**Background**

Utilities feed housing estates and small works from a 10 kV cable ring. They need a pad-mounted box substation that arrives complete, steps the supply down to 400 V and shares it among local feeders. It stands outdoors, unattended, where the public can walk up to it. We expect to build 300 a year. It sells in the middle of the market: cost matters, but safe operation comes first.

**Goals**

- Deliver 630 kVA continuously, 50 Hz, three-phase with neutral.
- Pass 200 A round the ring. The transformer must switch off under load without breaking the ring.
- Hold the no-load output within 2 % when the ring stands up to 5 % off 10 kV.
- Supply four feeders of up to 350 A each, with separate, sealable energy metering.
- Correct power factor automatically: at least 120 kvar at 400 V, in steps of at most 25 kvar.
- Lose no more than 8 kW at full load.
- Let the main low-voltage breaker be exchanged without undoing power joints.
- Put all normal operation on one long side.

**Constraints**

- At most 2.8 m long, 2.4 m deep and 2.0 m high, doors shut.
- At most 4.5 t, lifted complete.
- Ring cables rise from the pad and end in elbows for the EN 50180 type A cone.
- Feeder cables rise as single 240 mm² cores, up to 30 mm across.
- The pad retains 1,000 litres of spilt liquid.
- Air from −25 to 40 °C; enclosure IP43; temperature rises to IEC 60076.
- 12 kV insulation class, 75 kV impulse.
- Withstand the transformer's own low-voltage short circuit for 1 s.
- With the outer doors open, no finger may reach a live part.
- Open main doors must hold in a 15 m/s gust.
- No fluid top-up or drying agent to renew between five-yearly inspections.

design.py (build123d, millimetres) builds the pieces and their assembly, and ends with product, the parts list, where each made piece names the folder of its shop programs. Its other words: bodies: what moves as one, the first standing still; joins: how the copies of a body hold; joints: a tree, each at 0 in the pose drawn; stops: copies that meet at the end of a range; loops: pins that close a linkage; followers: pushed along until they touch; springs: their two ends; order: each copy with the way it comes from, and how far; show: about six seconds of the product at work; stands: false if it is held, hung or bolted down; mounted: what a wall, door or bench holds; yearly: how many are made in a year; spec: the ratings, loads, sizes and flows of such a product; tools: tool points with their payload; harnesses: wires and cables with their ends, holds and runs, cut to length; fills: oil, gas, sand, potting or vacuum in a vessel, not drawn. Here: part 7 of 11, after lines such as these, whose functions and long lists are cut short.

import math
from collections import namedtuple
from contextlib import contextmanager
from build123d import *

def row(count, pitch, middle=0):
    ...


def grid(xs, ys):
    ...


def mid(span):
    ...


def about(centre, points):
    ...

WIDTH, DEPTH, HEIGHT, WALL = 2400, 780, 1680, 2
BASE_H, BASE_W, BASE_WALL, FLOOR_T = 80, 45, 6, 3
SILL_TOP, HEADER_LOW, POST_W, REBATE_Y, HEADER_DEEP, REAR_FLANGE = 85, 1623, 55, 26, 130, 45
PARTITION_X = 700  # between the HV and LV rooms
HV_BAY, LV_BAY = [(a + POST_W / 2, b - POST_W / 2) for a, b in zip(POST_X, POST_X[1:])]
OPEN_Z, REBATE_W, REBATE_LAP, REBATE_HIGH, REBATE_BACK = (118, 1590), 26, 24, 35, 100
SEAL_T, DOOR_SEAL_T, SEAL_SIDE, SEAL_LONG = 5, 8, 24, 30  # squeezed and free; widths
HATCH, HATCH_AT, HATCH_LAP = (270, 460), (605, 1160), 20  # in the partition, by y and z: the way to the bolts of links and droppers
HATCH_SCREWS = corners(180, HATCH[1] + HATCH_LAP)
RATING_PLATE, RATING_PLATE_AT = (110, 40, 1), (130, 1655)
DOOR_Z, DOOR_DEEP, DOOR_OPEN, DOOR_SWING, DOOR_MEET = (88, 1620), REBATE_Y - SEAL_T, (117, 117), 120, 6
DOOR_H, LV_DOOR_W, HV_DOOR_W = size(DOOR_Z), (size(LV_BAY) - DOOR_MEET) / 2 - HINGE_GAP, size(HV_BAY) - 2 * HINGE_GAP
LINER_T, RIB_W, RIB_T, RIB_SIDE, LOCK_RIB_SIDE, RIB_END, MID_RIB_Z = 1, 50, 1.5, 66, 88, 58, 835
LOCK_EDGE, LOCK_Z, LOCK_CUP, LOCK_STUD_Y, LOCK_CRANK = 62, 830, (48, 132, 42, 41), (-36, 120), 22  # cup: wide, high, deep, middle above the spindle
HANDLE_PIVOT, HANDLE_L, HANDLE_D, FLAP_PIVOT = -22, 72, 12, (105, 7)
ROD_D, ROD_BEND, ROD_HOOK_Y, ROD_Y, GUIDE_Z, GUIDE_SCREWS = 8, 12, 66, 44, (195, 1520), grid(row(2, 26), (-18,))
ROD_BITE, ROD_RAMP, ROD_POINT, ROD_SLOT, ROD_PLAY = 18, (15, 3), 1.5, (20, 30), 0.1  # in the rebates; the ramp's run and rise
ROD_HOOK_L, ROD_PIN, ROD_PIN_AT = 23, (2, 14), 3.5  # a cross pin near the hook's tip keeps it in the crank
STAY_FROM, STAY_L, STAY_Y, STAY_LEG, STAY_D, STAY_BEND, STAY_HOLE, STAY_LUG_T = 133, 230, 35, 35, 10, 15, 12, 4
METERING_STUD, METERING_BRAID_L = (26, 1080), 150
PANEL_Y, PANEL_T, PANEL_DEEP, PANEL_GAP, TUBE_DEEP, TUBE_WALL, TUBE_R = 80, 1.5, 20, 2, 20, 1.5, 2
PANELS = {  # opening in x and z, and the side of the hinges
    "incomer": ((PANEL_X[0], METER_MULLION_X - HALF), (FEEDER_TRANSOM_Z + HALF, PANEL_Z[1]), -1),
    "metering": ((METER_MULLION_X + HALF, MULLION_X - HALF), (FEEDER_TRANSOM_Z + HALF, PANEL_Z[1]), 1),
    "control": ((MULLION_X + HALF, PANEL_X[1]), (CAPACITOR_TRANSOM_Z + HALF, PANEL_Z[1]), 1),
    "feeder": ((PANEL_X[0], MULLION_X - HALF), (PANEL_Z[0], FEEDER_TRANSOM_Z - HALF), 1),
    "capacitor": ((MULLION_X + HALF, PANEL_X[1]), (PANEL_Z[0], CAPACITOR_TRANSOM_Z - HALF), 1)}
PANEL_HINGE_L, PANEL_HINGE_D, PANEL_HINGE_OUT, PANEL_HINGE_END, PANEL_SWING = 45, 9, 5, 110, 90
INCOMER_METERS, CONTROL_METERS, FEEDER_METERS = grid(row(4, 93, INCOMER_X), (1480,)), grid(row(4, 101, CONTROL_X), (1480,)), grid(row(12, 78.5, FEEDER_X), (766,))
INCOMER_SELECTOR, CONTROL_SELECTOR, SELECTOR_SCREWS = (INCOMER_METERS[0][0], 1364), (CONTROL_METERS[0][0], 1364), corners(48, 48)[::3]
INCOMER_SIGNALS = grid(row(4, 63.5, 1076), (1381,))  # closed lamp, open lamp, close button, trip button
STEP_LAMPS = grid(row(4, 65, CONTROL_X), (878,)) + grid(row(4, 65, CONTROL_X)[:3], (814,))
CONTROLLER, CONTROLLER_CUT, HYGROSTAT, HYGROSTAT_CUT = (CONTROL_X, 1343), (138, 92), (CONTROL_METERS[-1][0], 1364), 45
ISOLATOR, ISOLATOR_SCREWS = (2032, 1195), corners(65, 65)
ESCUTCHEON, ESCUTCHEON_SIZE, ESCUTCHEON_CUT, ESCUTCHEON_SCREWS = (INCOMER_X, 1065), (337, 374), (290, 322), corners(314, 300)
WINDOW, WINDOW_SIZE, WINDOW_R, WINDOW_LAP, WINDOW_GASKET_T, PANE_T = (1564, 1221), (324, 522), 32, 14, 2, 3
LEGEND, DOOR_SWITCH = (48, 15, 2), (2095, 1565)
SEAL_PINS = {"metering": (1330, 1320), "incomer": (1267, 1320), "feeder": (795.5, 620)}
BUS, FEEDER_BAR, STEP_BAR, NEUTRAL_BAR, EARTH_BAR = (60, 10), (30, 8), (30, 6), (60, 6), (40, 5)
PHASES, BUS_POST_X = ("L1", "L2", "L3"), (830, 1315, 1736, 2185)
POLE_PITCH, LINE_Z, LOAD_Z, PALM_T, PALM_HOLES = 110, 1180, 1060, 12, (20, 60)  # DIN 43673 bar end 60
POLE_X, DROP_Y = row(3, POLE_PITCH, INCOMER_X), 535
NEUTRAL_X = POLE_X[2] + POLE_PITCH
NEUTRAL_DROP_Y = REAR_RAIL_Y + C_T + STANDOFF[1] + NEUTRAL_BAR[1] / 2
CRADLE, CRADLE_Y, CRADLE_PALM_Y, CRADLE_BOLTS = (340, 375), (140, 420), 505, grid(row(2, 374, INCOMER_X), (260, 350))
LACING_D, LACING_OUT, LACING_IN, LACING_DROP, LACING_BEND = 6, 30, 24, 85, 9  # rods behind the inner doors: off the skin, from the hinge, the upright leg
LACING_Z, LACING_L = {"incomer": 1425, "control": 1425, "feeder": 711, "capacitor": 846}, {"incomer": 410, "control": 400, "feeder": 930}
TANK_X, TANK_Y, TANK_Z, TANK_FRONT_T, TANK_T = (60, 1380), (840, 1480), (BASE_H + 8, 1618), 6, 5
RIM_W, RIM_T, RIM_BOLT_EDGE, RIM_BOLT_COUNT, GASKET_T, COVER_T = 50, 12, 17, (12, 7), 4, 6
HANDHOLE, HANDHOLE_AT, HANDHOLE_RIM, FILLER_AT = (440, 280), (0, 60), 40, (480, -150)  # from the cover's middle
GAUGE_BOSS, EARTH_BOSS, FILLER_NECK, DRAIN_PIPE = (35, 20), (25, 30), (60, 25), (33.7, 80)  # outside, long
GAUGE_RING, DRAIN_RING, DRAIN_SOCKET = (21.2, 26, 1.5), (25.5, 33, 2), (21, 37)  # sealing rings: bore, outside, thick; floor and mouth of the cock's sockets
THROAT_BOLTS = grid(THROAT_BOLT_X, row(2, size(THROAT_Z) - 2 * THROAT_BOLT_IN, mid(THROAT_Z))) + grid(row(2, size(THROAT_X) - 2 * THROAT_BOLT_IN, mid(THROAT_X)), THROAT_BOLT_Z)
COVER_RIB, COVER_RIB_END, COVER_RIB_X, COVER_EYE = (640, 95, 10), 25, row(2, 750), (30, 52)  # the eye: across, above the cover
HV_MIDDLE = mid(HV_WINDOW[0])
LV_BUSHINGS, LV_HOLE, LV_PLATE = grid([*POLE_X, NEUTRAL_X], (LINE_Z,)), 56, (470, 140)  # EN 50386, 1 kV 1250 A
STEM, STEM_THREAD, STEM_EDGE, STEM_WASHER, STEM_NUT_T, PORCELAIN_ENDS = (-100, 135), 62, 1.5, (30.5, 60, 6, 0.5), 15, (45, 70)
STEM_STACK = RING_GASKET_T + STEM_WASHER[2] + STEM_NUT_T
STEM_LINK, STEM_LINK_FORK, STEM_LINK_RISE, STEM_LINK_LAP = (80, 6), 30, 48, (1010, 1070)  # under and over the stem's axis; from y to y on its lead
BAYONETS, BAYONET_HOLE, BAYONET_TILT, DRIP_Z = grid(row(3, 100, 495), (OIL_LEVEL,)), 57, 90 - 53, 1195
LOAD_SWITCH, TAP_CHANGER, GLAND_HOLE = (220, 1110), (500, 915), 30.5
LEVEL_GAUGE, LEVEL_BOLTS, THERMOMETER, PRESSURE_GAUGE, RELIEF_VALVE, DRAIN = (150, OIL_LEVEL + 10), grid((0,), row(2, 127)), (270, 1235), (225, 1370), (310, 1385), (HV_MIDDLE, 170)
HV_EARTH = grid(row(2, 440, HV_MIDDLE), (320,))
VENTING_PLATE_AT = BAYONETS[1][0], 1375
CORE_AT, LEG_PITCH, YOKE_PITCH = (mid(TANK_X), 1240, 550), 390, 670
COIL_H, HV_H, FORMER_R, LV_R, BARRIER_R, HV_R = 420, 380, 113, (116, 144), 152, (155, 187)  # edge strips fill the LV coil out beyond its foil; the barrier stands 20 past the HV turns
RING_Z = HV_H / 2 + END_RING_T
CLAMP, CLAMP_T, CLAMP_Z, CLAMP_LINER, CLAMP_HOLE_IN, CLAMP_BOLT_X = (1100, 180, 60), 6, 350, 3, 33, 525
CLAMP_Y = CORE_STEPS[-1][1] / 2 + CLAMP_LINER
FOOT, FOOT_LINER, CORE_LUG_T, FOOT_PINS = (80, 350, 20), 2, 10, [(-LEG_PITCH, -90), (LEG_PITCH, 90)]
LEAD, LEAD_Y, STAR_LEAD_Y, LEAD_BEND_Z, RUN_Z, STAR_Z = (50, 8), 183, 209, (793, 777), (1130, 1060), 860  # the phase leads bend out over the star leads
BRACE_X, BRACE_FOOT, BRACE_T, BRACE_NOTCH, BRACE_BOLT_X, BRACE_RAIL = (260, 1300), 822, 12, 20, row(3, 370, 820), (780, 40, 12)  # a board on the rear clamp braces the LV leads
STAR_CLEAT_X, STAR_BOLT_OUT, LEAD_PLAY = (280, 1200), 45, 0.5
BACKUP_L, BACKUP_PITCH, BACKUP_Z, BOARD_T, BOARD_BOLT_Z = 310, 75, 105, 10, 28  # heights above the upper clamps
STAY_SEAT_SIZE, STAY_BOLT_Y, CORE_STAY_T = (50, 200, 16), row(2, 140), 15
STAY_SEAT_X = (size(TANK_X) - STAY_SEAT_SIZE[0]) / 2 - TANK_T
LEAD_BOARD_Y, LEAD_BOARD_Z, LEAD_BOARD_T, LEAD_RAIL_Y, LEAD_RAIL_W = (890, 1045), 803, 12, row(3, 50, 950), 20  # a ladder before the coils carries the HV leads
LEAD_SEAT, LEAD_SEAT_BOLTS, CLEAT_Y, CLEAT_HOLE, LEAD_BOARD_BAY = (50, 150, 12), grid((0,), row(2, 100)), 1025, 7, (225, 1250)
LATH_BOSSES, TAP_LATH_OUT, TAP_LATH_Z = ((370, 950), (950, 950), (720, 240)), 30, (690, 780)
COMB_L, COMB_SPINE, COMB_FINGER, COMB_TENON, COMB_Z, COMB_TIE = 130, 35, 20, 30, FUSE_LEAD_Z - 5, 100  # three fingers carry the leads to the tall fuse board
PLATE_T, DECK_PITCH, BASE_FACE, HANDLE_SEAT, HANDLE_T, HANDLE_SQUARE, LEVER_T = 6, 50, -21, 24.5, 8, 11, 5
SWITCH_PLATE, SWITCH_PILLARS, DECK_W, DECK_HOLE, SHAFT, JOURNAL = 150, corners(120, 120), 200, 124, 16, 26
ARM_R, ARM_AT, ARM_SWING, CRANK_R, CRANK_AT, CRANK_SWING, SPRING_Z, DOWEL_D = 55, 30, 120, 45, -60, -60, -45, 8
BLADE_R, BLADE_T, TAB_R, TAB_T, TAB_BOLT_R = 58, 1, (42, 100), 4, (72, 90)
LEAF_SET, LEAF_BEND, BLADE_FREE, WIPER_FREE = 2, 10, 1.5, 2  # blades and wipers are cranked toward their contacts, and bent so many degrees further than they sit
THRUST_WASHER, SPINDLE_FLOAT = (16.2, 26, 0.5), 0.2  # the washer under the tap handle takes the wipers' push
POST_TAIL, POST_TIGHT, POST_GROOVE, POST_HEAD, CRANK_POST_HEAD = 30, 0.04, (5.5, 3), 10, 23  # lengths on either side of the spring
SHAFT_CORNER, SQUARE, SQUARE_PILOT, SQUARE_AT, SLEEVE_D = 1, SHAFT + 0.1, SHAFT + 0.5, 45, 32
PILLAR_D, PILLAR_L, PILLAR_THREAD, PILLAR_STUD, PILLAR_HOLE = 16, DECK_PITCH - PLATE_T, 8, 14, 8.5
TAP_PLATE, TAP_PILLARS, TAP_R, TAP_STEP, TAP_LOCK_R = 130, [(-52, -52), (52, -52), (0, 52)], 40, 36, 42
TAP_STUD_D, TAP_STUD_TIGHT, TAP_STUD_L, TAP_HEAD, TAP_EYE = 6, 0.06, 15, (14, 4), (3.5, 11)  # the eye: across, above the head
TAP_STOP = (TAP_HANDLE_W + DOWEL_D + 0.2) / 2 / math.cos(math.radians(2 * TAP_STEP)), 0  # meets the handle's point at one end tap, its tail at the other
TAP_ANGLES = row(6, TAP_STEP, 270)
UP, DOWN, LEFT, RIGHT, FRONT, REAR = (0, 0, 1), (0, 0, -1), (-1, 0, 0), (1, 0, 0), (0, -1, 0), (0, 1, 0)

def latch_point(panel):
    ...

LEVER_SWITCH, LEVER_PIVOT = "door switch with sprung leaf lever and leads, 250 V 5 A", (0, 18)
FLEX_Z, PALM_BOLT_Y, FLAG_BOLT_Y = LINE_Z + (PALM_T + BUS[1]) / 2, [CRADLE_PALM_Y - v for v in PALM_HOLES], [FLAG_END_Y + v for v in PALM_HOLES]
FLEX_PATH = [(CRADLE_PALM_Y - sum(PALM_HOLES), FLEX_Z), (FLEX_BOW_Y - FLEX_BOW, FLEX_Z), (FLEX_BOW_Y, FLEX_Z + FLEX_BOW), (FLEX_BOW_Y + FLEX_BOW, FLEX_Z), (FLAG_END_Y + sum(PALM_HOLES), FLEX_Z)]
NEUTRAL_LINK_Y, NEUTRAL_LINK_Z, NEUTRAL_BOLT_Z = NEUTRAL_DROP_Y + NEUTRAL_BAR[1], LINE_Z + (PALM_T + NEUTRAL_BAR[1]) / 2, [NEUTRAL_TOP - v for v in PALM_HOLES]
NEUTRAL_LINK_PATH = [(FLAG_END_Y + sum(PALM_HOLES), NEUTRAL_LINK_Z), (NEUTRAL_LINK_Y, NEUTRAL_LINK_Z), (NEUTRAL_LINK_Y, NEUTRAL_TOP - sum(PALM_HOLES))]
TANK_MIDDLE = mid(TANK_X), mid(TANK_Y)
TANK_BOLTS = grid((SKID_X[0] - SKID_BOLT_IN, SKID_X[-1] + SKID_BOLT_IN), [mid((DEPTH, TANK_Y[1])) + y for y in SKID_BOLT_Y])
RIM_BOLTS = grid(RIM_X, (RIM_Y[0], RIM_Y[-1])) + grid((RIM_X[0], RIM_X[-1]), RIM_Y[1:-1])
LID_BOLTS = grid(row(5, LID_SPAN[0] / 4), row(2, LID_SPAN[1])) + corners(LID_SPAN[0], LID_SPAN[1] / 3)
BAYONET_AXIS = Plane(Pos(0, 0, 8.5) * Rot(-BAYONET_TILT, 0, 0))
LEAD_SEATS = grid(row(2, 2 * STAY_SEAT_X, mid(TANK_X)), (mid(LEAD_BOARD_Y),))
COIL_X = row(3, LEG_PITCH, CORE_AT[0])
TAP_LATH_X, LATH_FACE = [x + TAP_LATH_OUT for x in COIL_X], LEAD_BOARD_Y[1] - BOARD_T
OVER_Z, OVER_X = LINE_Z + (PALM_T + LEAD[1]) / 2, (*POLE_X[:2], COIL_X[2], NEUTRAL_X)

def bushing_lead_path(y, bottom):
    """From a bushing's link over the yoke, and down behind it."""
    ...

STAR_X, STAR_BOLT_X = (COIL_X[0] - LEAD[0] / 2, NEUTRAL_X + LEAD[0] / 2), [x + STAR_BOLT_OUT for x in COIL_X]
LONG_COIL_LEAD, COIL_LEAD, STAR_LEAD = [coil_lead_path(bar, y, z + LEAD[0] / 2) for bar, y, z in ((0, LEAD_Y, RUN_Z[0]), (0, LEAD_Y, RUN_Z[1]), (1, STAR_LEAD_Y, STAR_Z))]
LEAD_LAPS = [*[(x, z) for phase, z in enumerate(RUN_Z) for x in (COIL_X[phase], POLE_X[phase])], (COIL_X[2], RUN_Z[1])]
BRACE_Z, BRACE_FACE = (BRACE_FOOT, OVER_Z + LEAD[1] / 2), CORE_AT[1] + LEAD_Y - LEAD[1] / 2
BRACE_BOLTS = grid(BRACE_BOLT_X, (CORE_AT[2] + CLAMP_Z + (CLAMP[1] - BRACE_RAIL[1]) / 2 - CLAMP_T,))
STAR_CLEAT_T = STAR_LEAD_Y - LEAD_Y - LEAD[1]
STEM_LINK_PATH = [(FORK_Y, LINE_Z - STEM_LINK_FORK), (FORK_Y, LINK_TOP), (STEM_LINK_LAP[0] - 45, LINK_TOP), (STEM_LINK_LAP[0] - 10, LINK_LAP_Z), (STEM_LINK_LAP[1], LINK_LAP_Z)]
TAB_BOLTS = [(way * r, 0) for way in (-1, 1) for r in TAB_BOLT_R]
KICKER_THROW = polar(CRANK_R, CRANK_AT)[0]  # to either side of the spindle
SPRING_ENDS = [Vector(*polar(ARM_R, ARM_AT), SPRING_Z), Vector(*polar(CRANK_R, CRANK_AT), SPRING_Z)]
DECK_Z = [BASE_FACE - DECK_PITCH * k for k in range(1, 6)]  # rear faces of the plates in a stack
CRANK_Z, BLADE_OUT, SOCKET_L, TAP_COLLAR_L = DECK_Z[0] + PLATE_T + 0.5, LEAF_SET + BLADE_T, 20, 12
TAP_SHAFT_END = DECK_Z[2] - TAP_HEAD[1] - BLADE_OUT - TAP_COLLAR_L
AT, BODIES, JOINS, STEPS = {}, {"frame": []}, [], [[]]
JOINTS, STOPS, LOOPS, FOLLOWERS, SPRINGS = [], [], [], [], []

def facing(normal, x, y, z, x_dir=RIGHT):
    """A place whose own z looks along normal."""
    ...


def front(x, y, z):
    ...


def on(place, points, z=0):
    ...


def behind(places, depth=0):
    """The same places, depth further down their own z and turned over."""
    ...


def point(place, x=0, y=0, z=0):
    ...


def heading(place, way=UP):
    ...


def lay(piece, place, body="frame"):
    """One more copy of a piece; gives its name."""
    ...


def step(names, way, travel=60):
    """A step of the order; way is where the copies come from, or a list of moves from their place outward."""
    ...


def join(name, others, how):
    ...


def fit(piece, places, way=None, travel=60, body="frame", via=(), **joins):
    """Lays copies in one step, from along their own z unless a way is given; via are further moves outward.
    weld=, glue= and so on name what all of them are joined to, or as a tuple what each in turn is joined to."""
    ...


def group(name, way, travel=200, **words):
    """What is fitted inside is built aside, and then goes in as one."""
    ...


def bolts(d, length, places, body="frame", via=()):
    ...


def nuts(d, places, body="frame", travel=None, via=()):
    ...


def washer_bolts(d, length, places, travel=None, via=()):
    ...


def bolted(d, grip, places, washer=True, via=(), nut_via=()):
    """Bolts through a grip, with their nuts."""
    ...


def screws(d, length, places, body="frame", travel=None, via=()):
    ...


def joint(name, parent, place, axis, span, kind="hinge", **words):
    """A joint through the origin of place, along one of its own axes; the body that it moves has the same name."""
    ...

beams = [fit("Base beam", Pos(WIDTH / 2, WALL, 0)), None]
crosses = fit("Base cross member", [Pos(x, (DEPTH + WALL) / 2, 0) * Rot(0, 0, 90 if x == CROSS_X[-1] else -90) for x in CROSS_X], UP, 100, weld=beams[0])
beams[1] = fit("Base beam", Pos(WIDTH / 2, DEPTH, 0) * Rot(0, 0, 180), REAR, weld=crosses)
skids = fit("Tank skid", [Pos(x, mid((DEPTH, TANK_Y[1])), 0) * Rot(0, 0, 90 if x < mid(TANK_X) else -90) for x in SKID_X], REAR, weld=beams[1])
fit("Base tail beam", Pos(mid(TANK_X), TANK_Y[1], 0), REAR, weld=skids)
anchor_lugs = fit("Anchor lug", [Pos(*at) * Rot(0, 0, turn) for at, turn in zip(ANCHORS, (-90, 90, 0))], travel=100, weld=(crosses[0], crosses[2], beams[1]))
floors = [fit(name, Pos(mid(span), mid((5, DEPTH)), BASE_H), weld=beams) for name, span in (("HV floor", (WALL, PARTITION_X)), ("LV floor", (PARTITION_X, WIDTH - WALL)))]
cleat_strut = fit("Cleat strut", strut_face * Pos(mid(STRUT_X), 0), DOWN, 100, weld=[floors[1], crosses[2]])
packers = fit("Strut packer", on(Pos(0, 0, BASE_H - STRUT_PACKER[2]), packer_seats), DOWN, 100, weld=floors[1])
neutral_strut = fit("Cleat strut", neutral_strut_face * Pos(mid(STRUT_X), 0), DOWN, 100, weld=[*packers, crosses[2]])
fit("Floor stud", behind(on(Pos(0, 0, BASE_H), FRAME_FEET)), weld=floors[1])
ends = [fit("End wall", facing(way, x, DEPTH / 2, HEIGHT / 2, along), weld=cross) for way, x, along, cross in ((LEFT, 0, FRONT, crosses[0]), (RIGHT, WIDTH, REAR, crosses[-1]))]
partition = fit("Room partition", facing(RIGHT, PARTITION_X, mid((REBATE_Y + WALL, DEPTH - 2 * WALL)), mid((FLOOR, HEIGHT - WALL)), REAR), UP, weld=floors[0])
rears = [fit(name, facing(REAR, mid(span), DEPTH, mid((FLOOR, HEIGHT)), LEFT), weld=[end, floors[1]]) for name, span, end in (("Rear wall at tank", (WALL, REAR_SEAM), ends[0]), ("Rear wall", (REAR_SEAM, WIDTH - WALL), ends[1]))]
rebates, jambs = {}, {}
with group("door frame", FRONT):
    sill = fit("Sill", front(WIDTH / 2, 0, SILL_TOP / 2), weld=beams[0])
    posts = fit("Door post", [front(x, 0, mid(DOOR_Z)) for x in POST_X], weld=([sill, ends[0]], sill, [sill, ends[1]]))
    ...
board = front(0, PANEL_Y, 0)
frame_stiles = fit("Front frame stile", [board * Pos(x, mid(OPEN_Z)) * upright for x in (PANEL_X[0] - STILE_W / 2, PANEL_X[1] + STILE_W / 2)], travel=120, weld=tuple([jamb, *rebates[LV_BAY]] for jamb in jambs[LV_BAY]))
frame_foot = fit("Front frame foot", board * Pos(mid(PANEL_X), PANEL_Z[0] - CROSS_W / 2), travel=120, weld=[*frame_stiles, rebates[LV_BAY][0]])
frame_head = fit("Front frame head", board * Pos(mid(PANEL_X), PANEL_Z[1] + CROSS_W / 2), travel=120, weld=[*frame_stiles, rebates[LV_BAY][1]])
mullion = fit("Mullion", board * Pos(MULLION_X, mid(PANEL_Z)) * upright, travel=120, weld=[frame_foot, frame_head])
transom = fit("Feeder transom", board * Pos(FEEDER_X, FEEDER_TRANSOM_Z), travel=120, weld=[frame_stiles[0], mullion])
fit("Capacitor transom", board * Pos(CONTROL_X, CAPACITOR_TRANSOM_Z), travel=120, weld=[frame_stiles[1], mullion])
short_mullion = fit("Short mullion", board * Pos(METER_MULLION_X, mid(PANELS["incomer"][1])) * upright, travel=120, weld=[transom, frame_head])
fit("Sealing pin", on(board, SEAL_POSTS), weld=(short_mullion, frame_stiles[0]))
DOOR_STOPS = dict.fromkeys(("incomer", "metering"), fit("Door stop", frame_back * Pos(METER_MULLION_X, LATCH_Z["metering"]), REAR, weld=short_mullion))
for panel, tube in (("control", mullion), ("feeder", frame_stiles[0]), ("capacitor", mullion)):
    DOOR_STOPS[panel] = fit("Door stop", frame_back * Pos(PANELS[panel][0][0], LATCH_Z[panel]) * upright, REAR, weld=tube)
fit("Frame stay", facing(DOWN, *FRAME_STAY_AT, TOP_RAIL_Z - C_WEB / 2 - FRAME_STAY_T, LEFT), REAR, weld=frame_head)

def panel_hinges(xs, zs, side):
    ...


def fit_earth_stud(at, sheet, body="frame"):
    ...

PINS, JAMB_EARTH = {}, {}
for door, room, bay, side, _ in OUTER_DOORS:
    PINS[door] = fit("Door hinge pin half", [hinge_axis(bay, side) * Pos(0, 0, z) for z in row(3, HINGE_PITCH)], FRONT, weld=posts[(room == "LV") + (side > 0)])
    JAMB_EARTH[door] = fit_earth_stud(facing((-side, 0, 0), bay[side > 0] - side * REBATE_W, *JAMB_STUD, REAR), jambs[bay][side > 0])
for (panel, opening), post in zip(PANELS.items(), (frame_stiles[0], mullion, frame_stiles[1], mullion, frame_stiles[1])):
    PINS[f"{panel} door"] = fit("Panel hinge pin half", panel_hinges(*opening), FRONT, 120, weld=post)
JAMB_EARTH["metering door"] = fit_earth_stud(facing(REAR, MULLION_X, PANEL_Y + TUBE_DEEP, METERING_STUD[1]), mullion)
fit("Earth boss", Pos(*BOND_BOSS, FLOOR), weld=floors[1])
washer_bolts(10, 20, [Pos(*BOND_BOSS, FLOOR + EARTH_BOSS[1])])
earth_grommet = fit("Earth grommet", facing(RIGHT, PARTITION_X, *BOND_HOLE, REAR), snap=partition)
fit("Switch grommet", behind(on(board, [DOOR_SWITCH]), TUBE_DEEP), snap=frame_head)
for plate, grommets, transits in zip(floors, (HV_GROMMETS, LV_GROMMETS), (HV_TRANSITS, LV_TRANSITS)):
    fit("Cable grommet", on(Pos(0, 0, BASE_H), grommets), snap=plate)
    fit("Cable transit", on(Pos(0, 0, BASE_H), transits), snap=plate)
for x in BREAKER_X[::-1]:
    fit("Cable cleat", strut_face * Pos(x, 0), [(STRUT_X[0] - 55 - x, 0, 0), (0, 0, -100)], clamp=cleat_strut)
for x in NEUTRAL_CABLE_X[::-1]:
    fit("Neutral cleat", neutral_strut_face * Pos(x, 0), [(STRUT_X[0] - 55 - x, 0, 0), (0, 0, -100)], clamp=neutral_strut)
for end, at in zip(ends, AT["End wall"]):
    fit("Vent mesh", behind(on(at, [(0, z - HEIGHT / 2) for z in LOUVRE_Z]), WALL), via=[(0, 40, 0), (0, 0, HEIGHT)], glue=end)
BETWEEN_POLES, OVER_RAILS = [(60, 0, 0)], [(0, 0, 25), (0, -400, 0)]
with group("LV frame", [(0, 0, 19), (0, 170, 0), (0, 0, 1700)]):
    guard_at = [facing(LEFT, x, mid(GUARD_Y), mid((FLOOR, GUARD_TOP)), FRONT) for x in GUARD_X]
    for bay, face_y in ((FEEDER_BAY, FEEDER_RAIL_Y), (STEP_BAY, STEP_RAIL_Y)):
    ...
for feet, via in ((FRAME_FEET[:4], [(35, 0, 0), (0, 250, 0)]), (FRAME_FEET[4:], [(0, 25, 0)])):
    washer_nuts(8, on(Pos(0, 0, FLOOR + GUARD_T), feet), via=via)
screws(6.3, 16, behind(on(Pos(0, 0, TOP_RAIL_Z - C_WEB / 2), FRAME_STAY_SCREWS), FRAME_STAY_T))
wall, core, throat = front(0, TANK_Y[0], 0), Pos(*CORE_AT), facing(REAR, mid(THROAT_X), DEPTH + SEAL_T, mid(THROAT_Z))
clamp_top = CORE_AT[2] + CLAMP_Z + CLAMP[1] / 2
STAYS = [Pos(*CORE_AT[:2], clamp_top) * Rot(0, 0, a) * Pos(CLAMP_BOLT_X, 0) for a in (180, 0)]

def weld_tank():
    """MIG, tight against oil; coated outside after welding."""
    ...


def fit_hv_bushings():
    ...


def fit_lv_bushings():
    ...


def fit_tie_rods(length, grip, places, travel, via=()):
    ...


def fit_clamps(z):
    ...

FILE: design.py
def build_active_part():
    feet = on(Pos(*CORE_AT[:2], TANK_Z[0]), grid(row(2, 2 * LEG_PITCH), (0,)))
    bolt_y, upright = row(2, 2 * (CLAMP_Y + CLAMP_HOLE_IN)), core * front(0, 0, 0)
    legs, beam_y = grid(row(3, LEG_PITCH), (0,)), grid((0,), row(2, 2 * CLAMP_Y + CLAMP[2]))
    fit("Core foot", feet)
    fit("Foot liner", [at * Pos(0, 0, FOOT[2]) for at in feet])
    fit("Core yoke", upright * Rot(0, 0, 180) * Pos(0, YOKE_PITCH / 2), UP)
    fit("Core middle leg", upright, UP, 200)
    fit("Core outer leg", [upright * Rot(0, 0, a) * Pos(LEG_PITCH, 0) for a in (180, 0)], UP, 300)
    fit_clamps(-CLAMP_Z)
    fit_tie_rods(270, 2 * (CLAMP_Y + CLAMP_T), on(upright, grid(row(2, 2 * CLAMP_BOLT_X), (-CLAMP_Z,)), CLAMP_Y + CLAMP_T), 350)
    bolts(16, 25, on(core, grid(row(2, 2 * LEG_PITCH), bolt_y), CLAMP_T - CLAMP_Z - CLAMP[1] / 2))
    under = fit("Coil beam", behind(on(core, beam_y, -RING_Z)), UP)
    fit("Coil end ring", on(core, legs, -RING_Z), travel=700, glue=under)
    leads, stars, off = [], [], COIL_H + 20
    for name, x, at in zip(PHASES, COIL_X, on(core, legs)):
        with group(f"coil {name}", UP, 700):  # wound one over the other; the glue is the epoxy on the paper
            former = fit("Coil former", at * Pos(0, 0, -COIL_H / 2))
            foil = fit("LV winding", at, DOWN, off, glue=former)
            fit("LV duct band", at, DOWN, off, glue=foil)
            leads.append(fit("Long coil lead" if name == "L1" else "Coil lead", Pos(x, *COIL_LEAD[0]), UP, off, weld=foil))
            stars.append(fit("Star lead", Pos(x, *STAR_LEAD[0]), REAR, weld=foil))
            band = fit("Duct band", at, DOWN, off, glue=foil)
            barrier = fit("Coil barrier", at, DOWN, off, glue=band)
            strip = fit("HV winding", at, DOWN, off, glue=barrier)
            fit("HV duct band", at, DOWN, off, glue=strip)
    rings = fit("Coil end ring", behind(on(core, legs, RING_Z)), UP, 450)
    fit("Coil beam", on(core, beam_y, RING_Z), glue=rings)
    fit("Core yoke", upright * Pos(0, YOKE_PITCH / 2), UP, 300)
    fit_clamps(CLAMP_Z)
    fit_tie_rods(270, 2 * (CLAMP_Y + CLAMP_T), on(upright, grid(row(2, 2 * CLAMP_BOLT_X), (CLAMP_Z,)), CLAMP_Y + CLAMP_T), 350)
    seat = CLAMP_Z - CLAMP[1] / 2 + CLAMP_T
    fit("Core stay", STAYS)
    for y in bolt_y:
        fit_tie_rods(580, 2 * seat, on(core, grid(row(2, LEG_PITCH), (y,)), seat), 800, [(0, y, 0)])
        bolts(16, 20, behind(on(Pos(*CORE_AT[:2], clamp_top), grid(row(2, 2 * CLAMP_BOLT_X), (y,))), CLAMP_T), via=[(0, y, 0)])

    over, tops, behind_leads = bushing_lead_path(0, 0)[0], [], [(0, 0, LEAD[0] + 5), (0, 100, 0)]  # the leads are torch-brazed to each other
    for phase, (name, lead) in enumerate(zip(PHASES, leads)):
        if name != "L3":
            lead = fit(f"Cross lead {name}", facing(REAR, mid((COIL_X[phase], POLE_X[phase])), BRACE_FACE + LEAD[1], RUN_Z[phase]), solder=lead)
        tops.append(fit(f"Bushing lead {name}", Pos(OVER_X[phase], *over), UP, 200, solder=lead))
    star = fit("Star bar", facing(REAR, mid(STAR_X), BRACE_FACE + STAR_CLEAT_T, STAR_Z), behind_leads, solder=stars)
    tops.append(fit("Bushing lead N", Pos(NEUTRAL_X, *over), UP, 200, solder=star))
    fit("Stem link", [Pos(x, *STEM_LINK_PATH[0]) for x, _ in LV_BUSHINGS], solder=tuple(tops))
    brace = front(0, BRACE_FACE, 0)  # board and cleat go in when the laps are cold
    fit("Brace board", brace * Pos(mid(BRACE_X), mid(BRACE_Z)), [(0, 0, -2 * LEAD[1] - LEAD_PLAY), (-BRACE_X[1], 0, 0)])
    fit("Star cleat", facing(REAR, mid(STAR_CLEAT_X), BRACE_FACE, STAR_Z), behind_leads)
    for length, points, grip in ((25, BRACE_BOLTS, 0), (30, LEAD_LAPS, 2 * LEAD[1]), (40, grid(STAR_BOLT_X, (STAR_Z,)), STAR_CLEAT_T + LEAD[1])):
        washer_bolts(10, length, behind(on(brace, points), grip))
    fit("Lead frame", front(mid(TANK_X), LEAD_BOARD_Y[1], LEAD_BOARD_Z))
    return washer_bolts(10, 25, on(front(0, LATH_FACE, 0), LATH_BOSSES))


def board_face(way):
    return facing((way, 0, 0), CORE_AT[0] + way * BACKUP_L / 2, CORE_AT[1], clamp_top, (0, way, 0))


def start_stack(at, plate, body, turn):
    """The gland, its spindle, and the plate that the decks are built up on."""
    gland = fit("Switch gland", at)
    fit(plate, at * Pos(0, 0, BASE_FACE), REAR, weld=gland)
    fit("Stem gasket", at * Pos(0, 0, -TANK_FRONT_T - 3))
    turned_at = at * Rot(0, 0, turn)
    if body == "load switch":
        fit("Switch kicker", at * Pos(KICKER_THROW, 0, BASE_FACE - (PLATE_T + LEVER_T) / 2), REAR, body="switch kicker")
    with group(f"{body} spindle", REAR, 320):
        spindle = fit("Switch spindle", turned_at, body=body)
        if body == "tap changer":
            drive = fit("Tap shaft socket", at * Pos(0, 0, BASE_FACE - PLATE_T - SOCKET_L), REAR, body=body, weld=spindle)
        else:
            arm = fit("Switch arm", turned_at * Pos(0, 0, BASE_FACE - PLATE_T - LEVER_T), REAR, body=body, weld=spindle)
            drive = fit("Spring post", turned_at * Pos(ARM_R, 0, SPRING_Z - POST_HEAD), REAR, body=body, press=arm)
        fit("Spindle seal", at, body=body)
    return drive


def build_load_switch(at):
    """The handle's arm stretches the spring to dead centre and there starts the rotor by the kicker; the spring then throws it to its other stop."""
    rotor, far = "switch rotor", 320
    arm_pin = start_stack(at, "Switch base plate", "load switch", ARM_AT)
    crank_at, square_at = at * Rot(0, 0, CRANK_AT), at * Rot(0, 0, SQUARE_AT)
    with group("rotor shaft", REAR, far):
        axle = fit("Switch shaft", square_at * Pos(0, 0, DECK_Z[4]), body=rotor)
        crank = fit("Switch crank", crank_at * Pos(0, 0, CRANK_Z), body=rotor, glue=axle)
        crank_pin = fit("Crank post", behind([crank_at * Pos(CRANK_R, 0, SPRING_Z + CRANK_POST_HEAD)])[0], FRONT, body=rotor, press=crank)
    along = (SPRING_ENDS[1] - SPRING_ENDS[0]).normalized()
    ends = SPRING_ENDS[0] + along * DOWEL_D / 2, SPRING_ENDS[1] - along * DOWEL_D / 2
    spring = fit("Switch spring", at * Plane(ends[0], z_dir=along).location, heading(at, (-along.Y, along.X, 0)), 6)
    SPRINGS.append({"copy": spring, "from": ["load switch", point(at, *ends[0])], "to": [rotor, point(at, *ends[1])]})
    for k, z in enumerate(DECK_Z):
        fit("Deck pillar", on(at, SWITCH_PILLARS, z + PLATE_T), REAR, far)
        if k in (0, 4):
            if k:
                fit("Tail sleeve", square_at * Pos(0, 0, z), REAR, far, rotor, glue=axle)
            fit("Switch end plate" if k else "Switch bearing plate", at * Pos(0, 0, z), REAR, far)
            continue
        face = z + PLATE_T
        fit("Crank sleeve" if k == 1 else "Blade sleeve", square_at * Pos(0, 0, face + TAB_T + BLADE_OUT), REAR, far, rotor, glue=axle)
        fit("Switch blade", at * Pos(0, 0, face + TAB_T), REAR, far, rotor)
        fit("Blade washer", square_at * Pos(0, 0, face - LEAF_SET), REAR, far, rotor)
        with group(f"switch deck {k}", REAR, far):
            deck = fit("Switch deck", at * Pos(0, 0, z))
            fit("Flanged insert", behind(on(at, TAB_BOLTS[1::2], z)), press=deck)
            fit("Switch contact", [at * Pos(0, 0, face) * Rot(0, 0, a) for a in (180, 0)])
            bolts(6, 12, on(at, TAB_BOLTS, face + TAB_T))
        fit("Switch blade", behind([at], -face), REAR, far, rotor)
    washer_bolts(PILLAR_THREAD, 16, behind(on(at, SWITCH_PILLARS, DECK_Z[4])))
    joint("load switch", "frame", at, UP, [0, ARM_SWING], after={rotor: CRANK_SWING / 2})  # through the kicker, neither ends its stroke without the other
    joint(rotor, "frame", at * Pos(0, 0, DECK_Z[2]), UP, [CRANK_SWING, 0], after={"load switch": ARM_SWING / 2})
    joint("switch kicker", "frame", at * Pos(0, 0, BASE_FACE - PLATE_T / 2), LEFT, [0, round(2 * KICKER_THROW)], "slide")
    LOOPS.append({"between": ["switch kicker", rotor], "type": "slot", "at": point(crank_at, CRANK_R, 0, BASE_FACE - PLATE_T / 2), "axis": heading(at), "along": list(UP)})
    STOPS.extend({"joint": name, "at": angle, "between": [pin, plate]} for name, swing, pin, plate in
                 (("load switch", ARM_SWING, arm_pin, "Switch base plate-1"), (rotor, CRANK_SWING, crank_pin, "Switch bearing plate-1")) for angle in (0, swing))


def build_tap_changer(at):
    body, far = "tap changer", 220
    socket = start_stack(at, "Tap base plate", body, 90)
    axle = fit("Tap shaft", at * Pos(0, 0, TAP_SHAFT_END), REAR, far, body, glue=socket)
    for k, z in enumerate(DECK_Z[:3]):
        fit("Deck pillar", on(at, TAP_PILLARS, z + PLATE_T), REAR, far)
        fit("Tap sleeve" if k else "Tap end sleeve", at * Pos(0, 0, z - TAP_HEAD[1] - LEAF_SET), REAR, far, body, glue=axle)
        with group(f"tap deck {k + 1}", REAR, far):
            deck = fit("Tap deck", at * Pos(0, 0, z))
            fit("Tap stud", [at * Rot(0, 0, a) * Pos(TAP_R, 0, z) for a in TAP_ANGLES], REAR, press=deck)
        fit("Tap wiper", at * Pos(0, 0, z - TAP_HEAD[1]) * Rot(180, 0, 0), REAR, far, body)
    fit("Tap collar", at * Pos(0, 0, TAP_SHAFT_END), REAR, far, body, glue=axle)
    washer_bolts(PILLAR_THREAD, 16, behind(on(at, TAP_PILLARS, DECK_Z[2])))


def fit_switch_handle(at, plate, piece, turn, body):
    fit(plate, at)
    fit("Thin nut M30", at * Pos(0, 0, PLATE_T))
    if body == "tap changer":
        fit("Thrust washer", at * Pos(0, 0, HANDLE_SEAT - THRUST_WASHER[2]))
    lever = fit(piece, at * Pos(0, 0, HANDLE_SEAT) * Rot(0, 0, turn), body=body)
    nuts(10, [at * Pos(0, 0, HANDLE_SEAT + HANDLE_T)], body)
    return lever


with group("transformer", REAR, 900):
    weld_tank()
    fit_hv_bushings()
    fit("Lead board", Pos(mid(TANK_X), mid(LEAD_BOARD_Y), LEAD_BOARD_Z), travel=850)
    ladder_bolts = washer_bolts(10, 25, on(Pos(0, 0, LEAD_BOARD_Z + LEAD_BOARD_T), [p for seat in LEAD_SEATS for p in about(seat, LEAD_SEAT_BOLTS)]))
    fit_lv_bushings()
    tap_at, switch_at = wall * Pos(*TAP_CHANGER), wall * Pos(*LOAD_SWITCH)
    with group("tap changer", [(0, 60, 0), (0, 0, 850)]):
        build_tap_changer(tap_at)
    tap_handle = fit_switch_handle(tap_at, "Tap index plate", "Tap handle", 90, "tap changer")
    tap_stop = fit("Dowel pin", tap_at * Pos(*TAP_STOP), press="Tap index plate-1")
    STOPS.extend({"joint": "tap changer", "at": angle, "between": [tap_handle, tap_stop]} for angle in row(2, 4 * TAP_STEP))
    lock_at = tap_at * Pos(0, TAP_LOCK_R, HANDLE_SEAT + HANDLE_T)
    tap_lock = bolts(6, 30, [lock_at], "tap lock")[0]
    joint("tap changer", "frame", tap_at, DOWN, [-2 * TAP_STEP, 2 * TAP_STEP], holds_by=[tap_lock, "Tap index plate-1"], after={"tap lock": 1800})
    joint("tap lock", "tap changer", lock_at, UP, [0, 30 * 360], "screw", pitch=1, comes_out=True)

    with group("active part", [(0, 0, 25), (0, 12, 0), (0, 0, 1650)]):  # connected in delta, tested and dried on the bench
        lattice_bolts = build_active_part()
    bolts(12, 30, [p for at in STAYS for p in on(at, grid((STAY_SEAT_X - CLAMP_BOLT_X,), STAY_BOLT_Y), CORE_STAY_T)])
    fit("Thin nut M30", behind(on(wall, LV_BUSHINGS), PORCELAIN_ENDS[0] + STEM_STACK + STEM_LINK[1]), travel=27, via=[(0, 0, -70), (-450, 0, 0)])

    with group("load switch", [(0, 60, 0), (0, 0, 650)]):
        build_load_switch(switch_at)
    fit_switch_handle(switch_at, "Switch index plate", "Switch handle", ARM_AT + 180, "load switch")  # its eye swings below the spindle, clear of the gauges
    for name, at in zip(PHASES, on(wall, BAYONETS)):
        axis = at * BAYONET_AXIS.location
        holder = lay("Bayonet holder", at)
        step([holder, lay("Bayonet gasket", at * Pos(0, 0, -9))], [(0, 15.2, 0), heading(axis, (0, 0, -90)), (0, 0, 670)])
        fit("Bayonet nut", at, [(0, -9.2, 0), heading(axis, (0, 0, 90))])
        carrier = fit("Bayonet carrier", axis, travel=360, body=f"bayonet {name}")
        joint(f"bayonet {name}", "frame", axis, UP, [0, 310], "slide", comes_out=True, holds_by=[holder, carrier])
    with group("backup fuses", UP, 700):
        tall = fit("Tall fuse board", board_face(-1))
        fit("Lead comb", board_face(-1) * Pos(0, COMB_Z, BOARD_T) * Rot(90, 0, 0), LEFT, glue=tall)
        fit("Backup fuse", on(board_face(1), grid(row(3, BACKUP_PITCH), (BACKUP_Z,)), -BACKUP_L / 2))
        fit("Fuse board", board_face(1))
        for way in (-1, 1):
            washer_bolts(8, 16, on(board_face(way), grid(row(3, BACKUP_PITCH), (BACKUP_Z,)), BOARD_T))
    for way in (-1, 1):
        washer_bolts(10, 25, behind(on(board_face(way), grid(row(2, 2 * CLAMP_Y + CLAMP[2]), (BOARD_BOLT_Z,)))))
    fit("Oil level gauge", wall * Pos(*LEVEL_GAUGE))
    nuts(12, behind(on(wall, about(LEVEL_GAUGE, LEVEL_BOLTS)), TANK_FRONT_T))
    for piece, where in (("Oil thermometer", THERMOMETER), ("Pressure gauge", PRESSURE_GAUGE), ("Relief valve", RELIEF_VALVE)):
        fit("Gauge ring", wall * Pos(*where, GAUGE_BOSS[1]))
        fit(piece, wall * Pos(*where, GAUGE_BOSS[1] + GAUGE_RING[2]), travel=120)
    fit("Venting plate", wall * Pos(*VENTING_PLATE_AT), glue="Tank front-1")
    fit("Drain washer", wall * Pos(*DRAIN, DRAIN_PIPE[1]))
    drain_at = wall * Pos(*DRAIN, DRAIN_PIPE[1] + DRAIN_RING[2] + DRAIN_SOCKET[0])
    parts = [lay("Drain valve", drain_at), lay("Drain lever", drain_at, "drain valve")]
    step(parts, FRONT)
    joint("drain valve", "frame", drain_at, FRONT, [0, 90], holds_by=parts)
    fit("Drain plug", drain_at * Pos(0, 0, DRAIN_SOCKET[1]))
    fit("HV earth bar", wall * Pos(HV_MIDDLE, HV_EARTH[0][1], EARTH_BOSS[1]))
    washer_bolts(10, 20, on(wall, HV_EARTH, EARTH_BOSS[1] + EARTH_BAR[1]))

    rim_top = Pos(*TANK_MIDDLE, TANK_Z[1] + RIM_T)
    cover_top = rim_top * Pos(0, 0, GASKET_T + COVER_T)
    handhole, filler = cover_top * Pos(*HANDHOLE_AT), cover_top * Pos(*FILLER_AT)
    fit("Cover gasket", rim_top)
    with group("tank cover", UP):
        cover = fit("Tank cover", rim_top * Pos(0, 0, GASKET_T))
        fit("Handhole stop", handhole * Pos(0, 0, RIM_T + GASKET_T / 2), weld=fit("Handhole rim", handhole, weld=cover))
        fit("Filler neck", filler, weld=cover)
        fit("Cover rib", [cover_top * facing(RIGHT, x, 0, 0, REAR) for x in COVER_RIB_X], UP, weld=cover)
    bolts(10, 25, on(cover_top, RIM_BOLTS))
    fit("Handhole gasket", handhole * Pos(0, 0, RIM_T))
    fit("Handhole lid", handhole * Pos(0, 0, RIM_T + GASKET_T))
    bolts(8, 20, on(handhole, LID_BOLTS, RIM_T + GASKET_T + COVER_T))
    fit("Filler ring", filler * Pos(0, 0, FILLER_NECK[1]))
    fit("Filler plug", filler * Pos(0, 0, FILLER_NECK[1] + 2))
    fit("Throat gasket", behind([throat])[0], glue=[f"Throat {kind}-{k}" for kind in ("rail", "post") for k in (1, 2)])
for feet, side in ((TANK_BOLTS[:2], -1), (TANK_BOLTS[2:], 1)):
    bolted(16, TANK_Z[0] - BASE_H + BASE_WALL, on(Pos(0, 0, TANK_Z[0]), feet), washer=False, via=[(side * 200, 0, 0)])
fit("Throat bolt", on(front(0, DEPTH - WALL, 0), THROAT_BOLTS), travel=22, via=[(0, -200, 0)])

# ---- From the LV bushings to the breaker and the neutral bar
palm_top = LINE_Z + PALM_T / 2
for name, x in zip(PHASES, POLE_X):
    with group(f"incoming link {name}", UP, 600):
        bar = fit("Incoming link", Pos(x, *FLEX_PATH[0]))
        fit("Incomer CT", front(x, CRADLE_PALM_Y + 33, FLEX_Z), FRONT, 130, clamp=bar)
fit("Neutral link", Pos(NEUTRAL_X, *NEUTRAL_LINK_PATH[0]), [(0, 0, 60), (0, 25, 0), (0, 0, 700)])
washer_bolts(12, 40, on(Pos(0, 0, palm_top + BUS[1]), grid(POLE_X, PALM_BOLT_Y)))
for xs, t in ((POLE_X, BUS[1]), ((NEUTRAL_X,), NEUTRAL_BAR[1])):
    bolted(12, t + PALM_T, on(Pos(0, 0, palm_top + t), grid(xs, FLAG_BOLT_Y)), nut_via=BETWEEN_POLES)
bolted(12, 2 * NEUTRAL_BAR[1], on(front(0, NEUTRAL_DROP_Y - NEUTRAL_BAR[1] / 2, 0), grid((NEUTRAL_X,), NEUTRAL_BOLT_Z)), nut_via=[*BETWEEN_POLES, (0, 0, 800)])
hatch = facing(LEFT, PARTITION_X - WALL, *HATCH_AT, FRONT)
fit("Link hatch", hatch, travel=25, via=[(0, -300, 0)])
screws(6.3, 16, on(hatch, HATCH_SCREWS, WALL))


# ---- Inner doors, fitted out on the bench

def fit_legends(points, below, door, skin):
    fit("Legend plate", on(board, about((0, -below), points)), body=door, glue=skin)


def fit_instruments(pieces, points, door, skin):
    for at in on(board, points):
        parts = [lay(piece, at, door) for piece in pieces]
        step(parts, FRONT, 100)
        join(parts[0], skin, "snap")


def fit_lamps(lamp, points, door):
    fit(lamp, on(board, points), body=door)
    fit("Lamp nut", behind(on(board, points), PANEL_T), body=door)


def fit_selector(name, where, turn, door):
    at = board * Pos(*where)
    body = fit("Selector body", at, REAR, body=door)
    fit("Selector plate", at, body=door)
    screws(4.2, 13, on(at, SELECTOR_SCREWS, 3), door)
    joint(name, door, at, DOWN, None, holds_by=[body, fit("Selector knob", at * Rot(0, 0, turn), body=name)])


def fit_out_incomer(door, skin):
    fit_instruments(("Meter case", "Meter dial"), INCOMER_METERS, door, skin)
    fit_selector("voltmeter selector", INCOMER_SELECTOR, 180, door)
    fit_lamps("Red lamp", INCOMER_SIGNALS[:1], door)
    fit_lamps("Green lamp", INCOMER_SIGNALS[1:2], door)
    for name, cap, at in zip(("close button", "trip button"), ("Green button", "Red button"), on(board, INCOMER_SIGNALS[2:])):
        step([lay("Button body", at, door), lay(cap, at, name)], FRONT)
        joint(name, door, at, DOWN, [0, 4], "slide")
    fit("Button nut", behind(on(board, INCOMER_SIGNALS[2:]), PANEL_T), body=door)
    fit("Breaker escutcheon", board * Pos(*ESCUTCHEON), body=door)
    screws(4.2, 9.5, behind(on(board, about(ESCUTCHEON, ESCUTCHEON_SCREWS)), PANEL_T), door)
    fit_legends([*INCOMER_METERS, INCOMER_SELECTOR], 56, door, skin)
    fit_legends(INCOMER_SIGNALS, 34, door, skin)


def fit_out_metering(door, skin):
    DOOR_EARTH[door] = fit_earth_stud(facing(REAR, PANELS["metering"][0][1] - METERING_STUD[0], PANEL_Y + PANEL_T, METERING_STUD[1]), skin, door)
    gasket = fit("Window gasket", behind(on(board, [WINDOW]), PANEL_T)[0], body=door, glue=skin)
    fit("Window pane", behind(on(board, [WINDOW]), PANEL_T + WINDOW_GASKET_T), body=door, glue=gasket)


def fit_out_control(door, skin):
    fit_instruments(("Meter case", "Meter dial"), CONTROL_METERS, door, skin)
    fit_instruments(("Controller case", "Controller display"), [CONTROLLER], door, skin)
    fit_instruments(("Hygrostat",), [HYGROSTAT], door, skin)
    fit_selector("mode selector", CONTROL_SELECTOR, 0, door)
    at = board * Pos(*ISOLATOR)
    parts = [lay("Isolator rose", at, door), lay("Isolator handle", at, "isolator handle")]
    step(parts, FRONT)
    screws(4.2, 9.5, behind(on(at, ISOLATOR_SCREWS), PANEL_T), door)
    joint("isolator handle", door, at, DOWN, [0, 90], holds_by=parts)
    FOLLOWERS.append({"joint": "isolator shaft", "between": [fuse_switch[1], parts[1]], "pushed": True})
    fit_legends([*CONTROL_METERS, CONTROL_SELECTOR], 56, door, skin)
    fit_legends([HYGROSTAT], 43, door, skin)


def fit_out_feeder(door, skin):
    fit_instruments(("Meter case", "Meter dial"), FEEDER_METERS, door, skin)
    fit_legends(FEEDER_METERS, 58, door, skin)


def fit_out_capacitor(door, skin):
    fit_lamps("White lamp", STEP_LAMPS, door)
    fit_legends(STEP_LAMPS, 32, door, skin)


CAM_WAYS = {"incomer": [(0, 40, 0), (0, 0, 200), (-300, 0, 0)], "metering": [(0, 0, -400)], "control": [(0, 40, 0)], "feeder": [(0, 0, -150), (1200, 0, 0)], "capacitor": [(0, 0, -35), (100, 0, 0), (0, 400, 0)]}
LACING, PANEL_EARTH, DOOR_EARTH = {}, {}, {}
for (panel, (xs, zs, side)), fit_out in zip(PANELS.items(), (fit_out_incomer, fit_out_metering, fit_out_control, fit_out_feeder, fit_out_capacitor)):
    door, latch, latch_at = f"{panel} door", f"{panel} latch", board * Pos(*latch_point(panel))
    axis = Pos(xs[side > 0] - side * PANEL_GAP / 2, PANEL_Y - PANEL_HINGE_OUT, mid(zs))
    with group(door, [(0, 0, PANEL_HINGE_L / 2), (0, -250, 0)], turn={"at": point(axis), "axis": [0, 0, side], "angle": PANEL_SWING - 2}):
        skin = fit(door.capitalize(), board * Pos(mid(xs), mid(zs)), body=door)
        sockets = fit("Panel hinge socket half", panel_hinges(xs, zs, side), (side, 0, 0), body=door, weld=skin)
        if panel in SEAL_PINS:
            fit("Sealing pin", board * Pos(*SEAL_PINS[panel]), body=door, weld=skin)
        if panel in LACING_Z:
            back = behind([board * Pos(xs[side > 0] - side * LACING_IN, LACING_Z[panel])], PANEL_T)[0]
            LACING[panel] = fit(f"{panel.capitalize()} lacing rod" if panel in ("incomer", "feeder") else "Lacing rod", back, body=door, weld=skin)
            PANEL_EARTH[panel] = fit_earth_stud(back * Pos(-side * 8, 60), skin, door)
        fit_out(door, skin)
        parts = [lay("Latch housing", latch_at, door), lay("Latch handle", latch_at, latch)]
        step(parts, FRONT)
        fit("Latch nut", behind([latch_at], PANEL_T), body=door)
    fit("Latch cam", latch_at * Rot(0, 0, 90 + 90 * side), REAR, 15, latch, CAM_WAYS[panel])
    nuts(6, behind([latch_at], TUBE_DEEP + 3), latch, 10, CAM_WAYS[panel])
    joint(door, "frame", axis, (0, 0, side), [0, PANEL_SWING], after={latch: 90, **({"isolator handle": 0} if panel == "control" else {})})
    joint(latch, door, latch_at, (0, 0, side), [0, 90], holds_by=parts)
    STOPS.append({"joint": door, "at": 0, "between": [skin, DOOR_STOPS[panel]]})
    STOPS.append({"joint": door, "at": PANEL_SWING, "between": [PINS[door][0], sockets[0]]})
door_switch, switch_lever = lay("Door switch", board * Pos(*DOOR_SWITCH)), lay("Door switch lever", board * Pos(*DOOR_SWITCH), "switch lever")
step([door_switch, switch_lever], FRONT, 120)
joint("switch lever", "frame", board * Pos(*DOOR_SWITCH) * Pos(0, -6, LEVER_PIVOT[1]), REAR, [0, 8])
FOLLOWERS.append({"joint": "switch lever", "between": [switch_lever, "Right door rail-3"], "toward": -1})
screws(4.2, 16, on(board * Pos(*DOOR_SWITCH), grid(row(2, 20), (0,)), 10))

# ---- Seals and outer doors
fit("Rating plate", front(0, 0, 0) * Pos(*RATING_PLATE_AT), glue=header)
for bay, name in ((HV_BAY, "HV door seal"), (LV_BAY, "LV door seal")):
    fit(name, [front(mid(bay), REBATE_Y, z) for z in (SILL_TOP + SEAL_LONG / 2, HEADER_LOW - SEAL_LONG / 2)], glue=rebates[bay])
    for x, jamb, way in zip((bay[0] + 0.5 + SEAL_SIDE / 2, bay[1] - 0.5 - SEAL_SIDE / 2), jambs[bay], (1, -1)):
        fit("Jamb seal", front(x, REBATE_Y, mid(DOOR_Z)) * Rot(0, 0, 90), [(10 * way, 0, 0), (0, -60, 0)], glue=jamb)

def fit_rod_lock(room, door, face, side, stile_at, handle_out):
    """The handle unfolds from under its flap and turns a crank, which draws both rods out of the rebates."""
    lock, at = f"{room} lock", face * Pos(-side * ((LV_DOOR_W if room == "LV" else HV_DOOR_W) / 2 - LOCK_EDGE), LOCK_Z - mid(DOOR_Z))
    tip = Vector(HANDLE_PIVOT + HANDLE_L - FLAP_PIVOT[1], FLAP_PIVOT[0])
    propped = math.degrees(math.atan2(tip.X, tip.Y) + math.asin((HANDLE_D / 2 + 1) / tip.length)) if handle_out else 0
    handle_at, flap_at = at * Pos(0, 0, HANDLE_PIVOT) * Rot(0 if handle_out else -90, 0, 0), at * Pos(0, *FLAP_PIVOT) * Rot(-propped, 0, 0)
    case, spindle = lay("Lock case", at, door), lay("Lock spindle", at, lock)
    handle, flap = lay("Lock handle", handle_at, f"{lock} handle"), lay("Lock flap", flap_at, f"{lock} flap")
    step([case, spindle, handle, flap], heading(at), 70)
    nuts(6, behind(on(at, grid((0,), LOCK_STUD_Y)), WALL), door, 150)
    fit("Lock crank", at, heading(at, DOWN), 150, lock)
    nuts(6, behind([at], LOCK_CUP[2] + 9), lock, 150)
    if handle_out:
        joint(lock, door, at, UP, [0, 90], holds_by=[case, spindle])
        joint(f"{lock} handle", lock, handle_at, RIGHT, [-90, 0], holds_by=[spindle, handle])
        joint(f"{lock} flap", door, flap_at, RIGHT, [round(propped, 1) - 90, round(propped, 1)])
        FOLLOWERS.append({"joint": f"{lock} flap", "between": [flap, handle], "toward": 1})
    else:
        joint(lock, door, at, UP, [0, 90], holds_by=[case, spindle], after={f"{lock} flap": -90, f"{lock} handle": 90})
        joint(f"{lock} handle", lock, handle_at, RIGHT, [0, 90], holds_by=[spindle, handle], after={f"{lock} flap": -90})
        joint(f"{lock} flap", door, flap_at, RIGHT, [-90, 0])
    for name, way, z in (("Lower", -1, GUIDE_Z[0]), ("Upper", 1, GUIDE_Z[1])):
        rod, rod_at = f"{room} {name.lower()} rod", at * Pos(0, way * LOCK_CRANK, -ROD_HOOK_Y)
        guide_at = stile_at * Pos(0, z - mid(DOOR_Z))
        with group(f"{rod} in its guide", [heading(at, move) for move in ((0, 0, -17), (5, 0, 0), (0, -way * (ROD_BITE + 2), 0), (0, 0, -150))]):
            fit(f"{name} lock rod", rod_at, body=rod)
            to_ramp = OPEN_Z[way > 0] + way * (ROD_BITE - ROD_RAMP[0]) - z
            fit(f"{room} rod guide", guide_at, [heading(at, move) for move in ((0, to_ramp, ROD_PLAY - 0.5), (0, 2 * way * ROD_RAMP[0], -2 * ROD_RAMP[1]))], body=door)
        screws(4.2, 13, on(guide_at, GUIDE_SCREWS, WALL), door, 150)
        fit("Rod pin", rod_at * Pos(0, 0, ROD_HOOK_L - ROD_PIN_AT) * Rot(0, 90 * side, 0), travel=40, body=rod, press=BODIES[rod][0])
        joint(rod, lock, rod_at * Pos(0, 0, 16), UP, None)
        LOOPS.append({"between": [rod, door], "type": "slot", "at": point(at, 0, z - LOCK_Z, -ROD_Y), "axis": heading(at), "along": list(UP)})


def fit_stay(door, face, side, skin, rail):
    at = face * Pos(side * (LV_DOOR_W / 2 - STAY_FROM), RIB_END - DOOR_H / 2, -STAY_Y) * Rot(-90, 0, 0)
    fit("Stay lug", on(at, [(0, 0), (-side * STAY_L, 0)]), heading(face, DOWN), body=door, weld=[skin, rail])
    inside = STAY_BEND - STAY_D / 2
    sunk = math.sqrt(inside ** 2 - (inside - (STAY_HOLE - STAY_D) / 2) ** 2)  # its bends sit on the edges of the holes
    stay = door.replace("door", "stay")
    joint(stay, door, at, UP, [0, 40], "slide", loose=True)
    return at * Pos(0, 0, STAY_BEND - sunk) * Rot(0, 0, 90 + 90 * side), stay
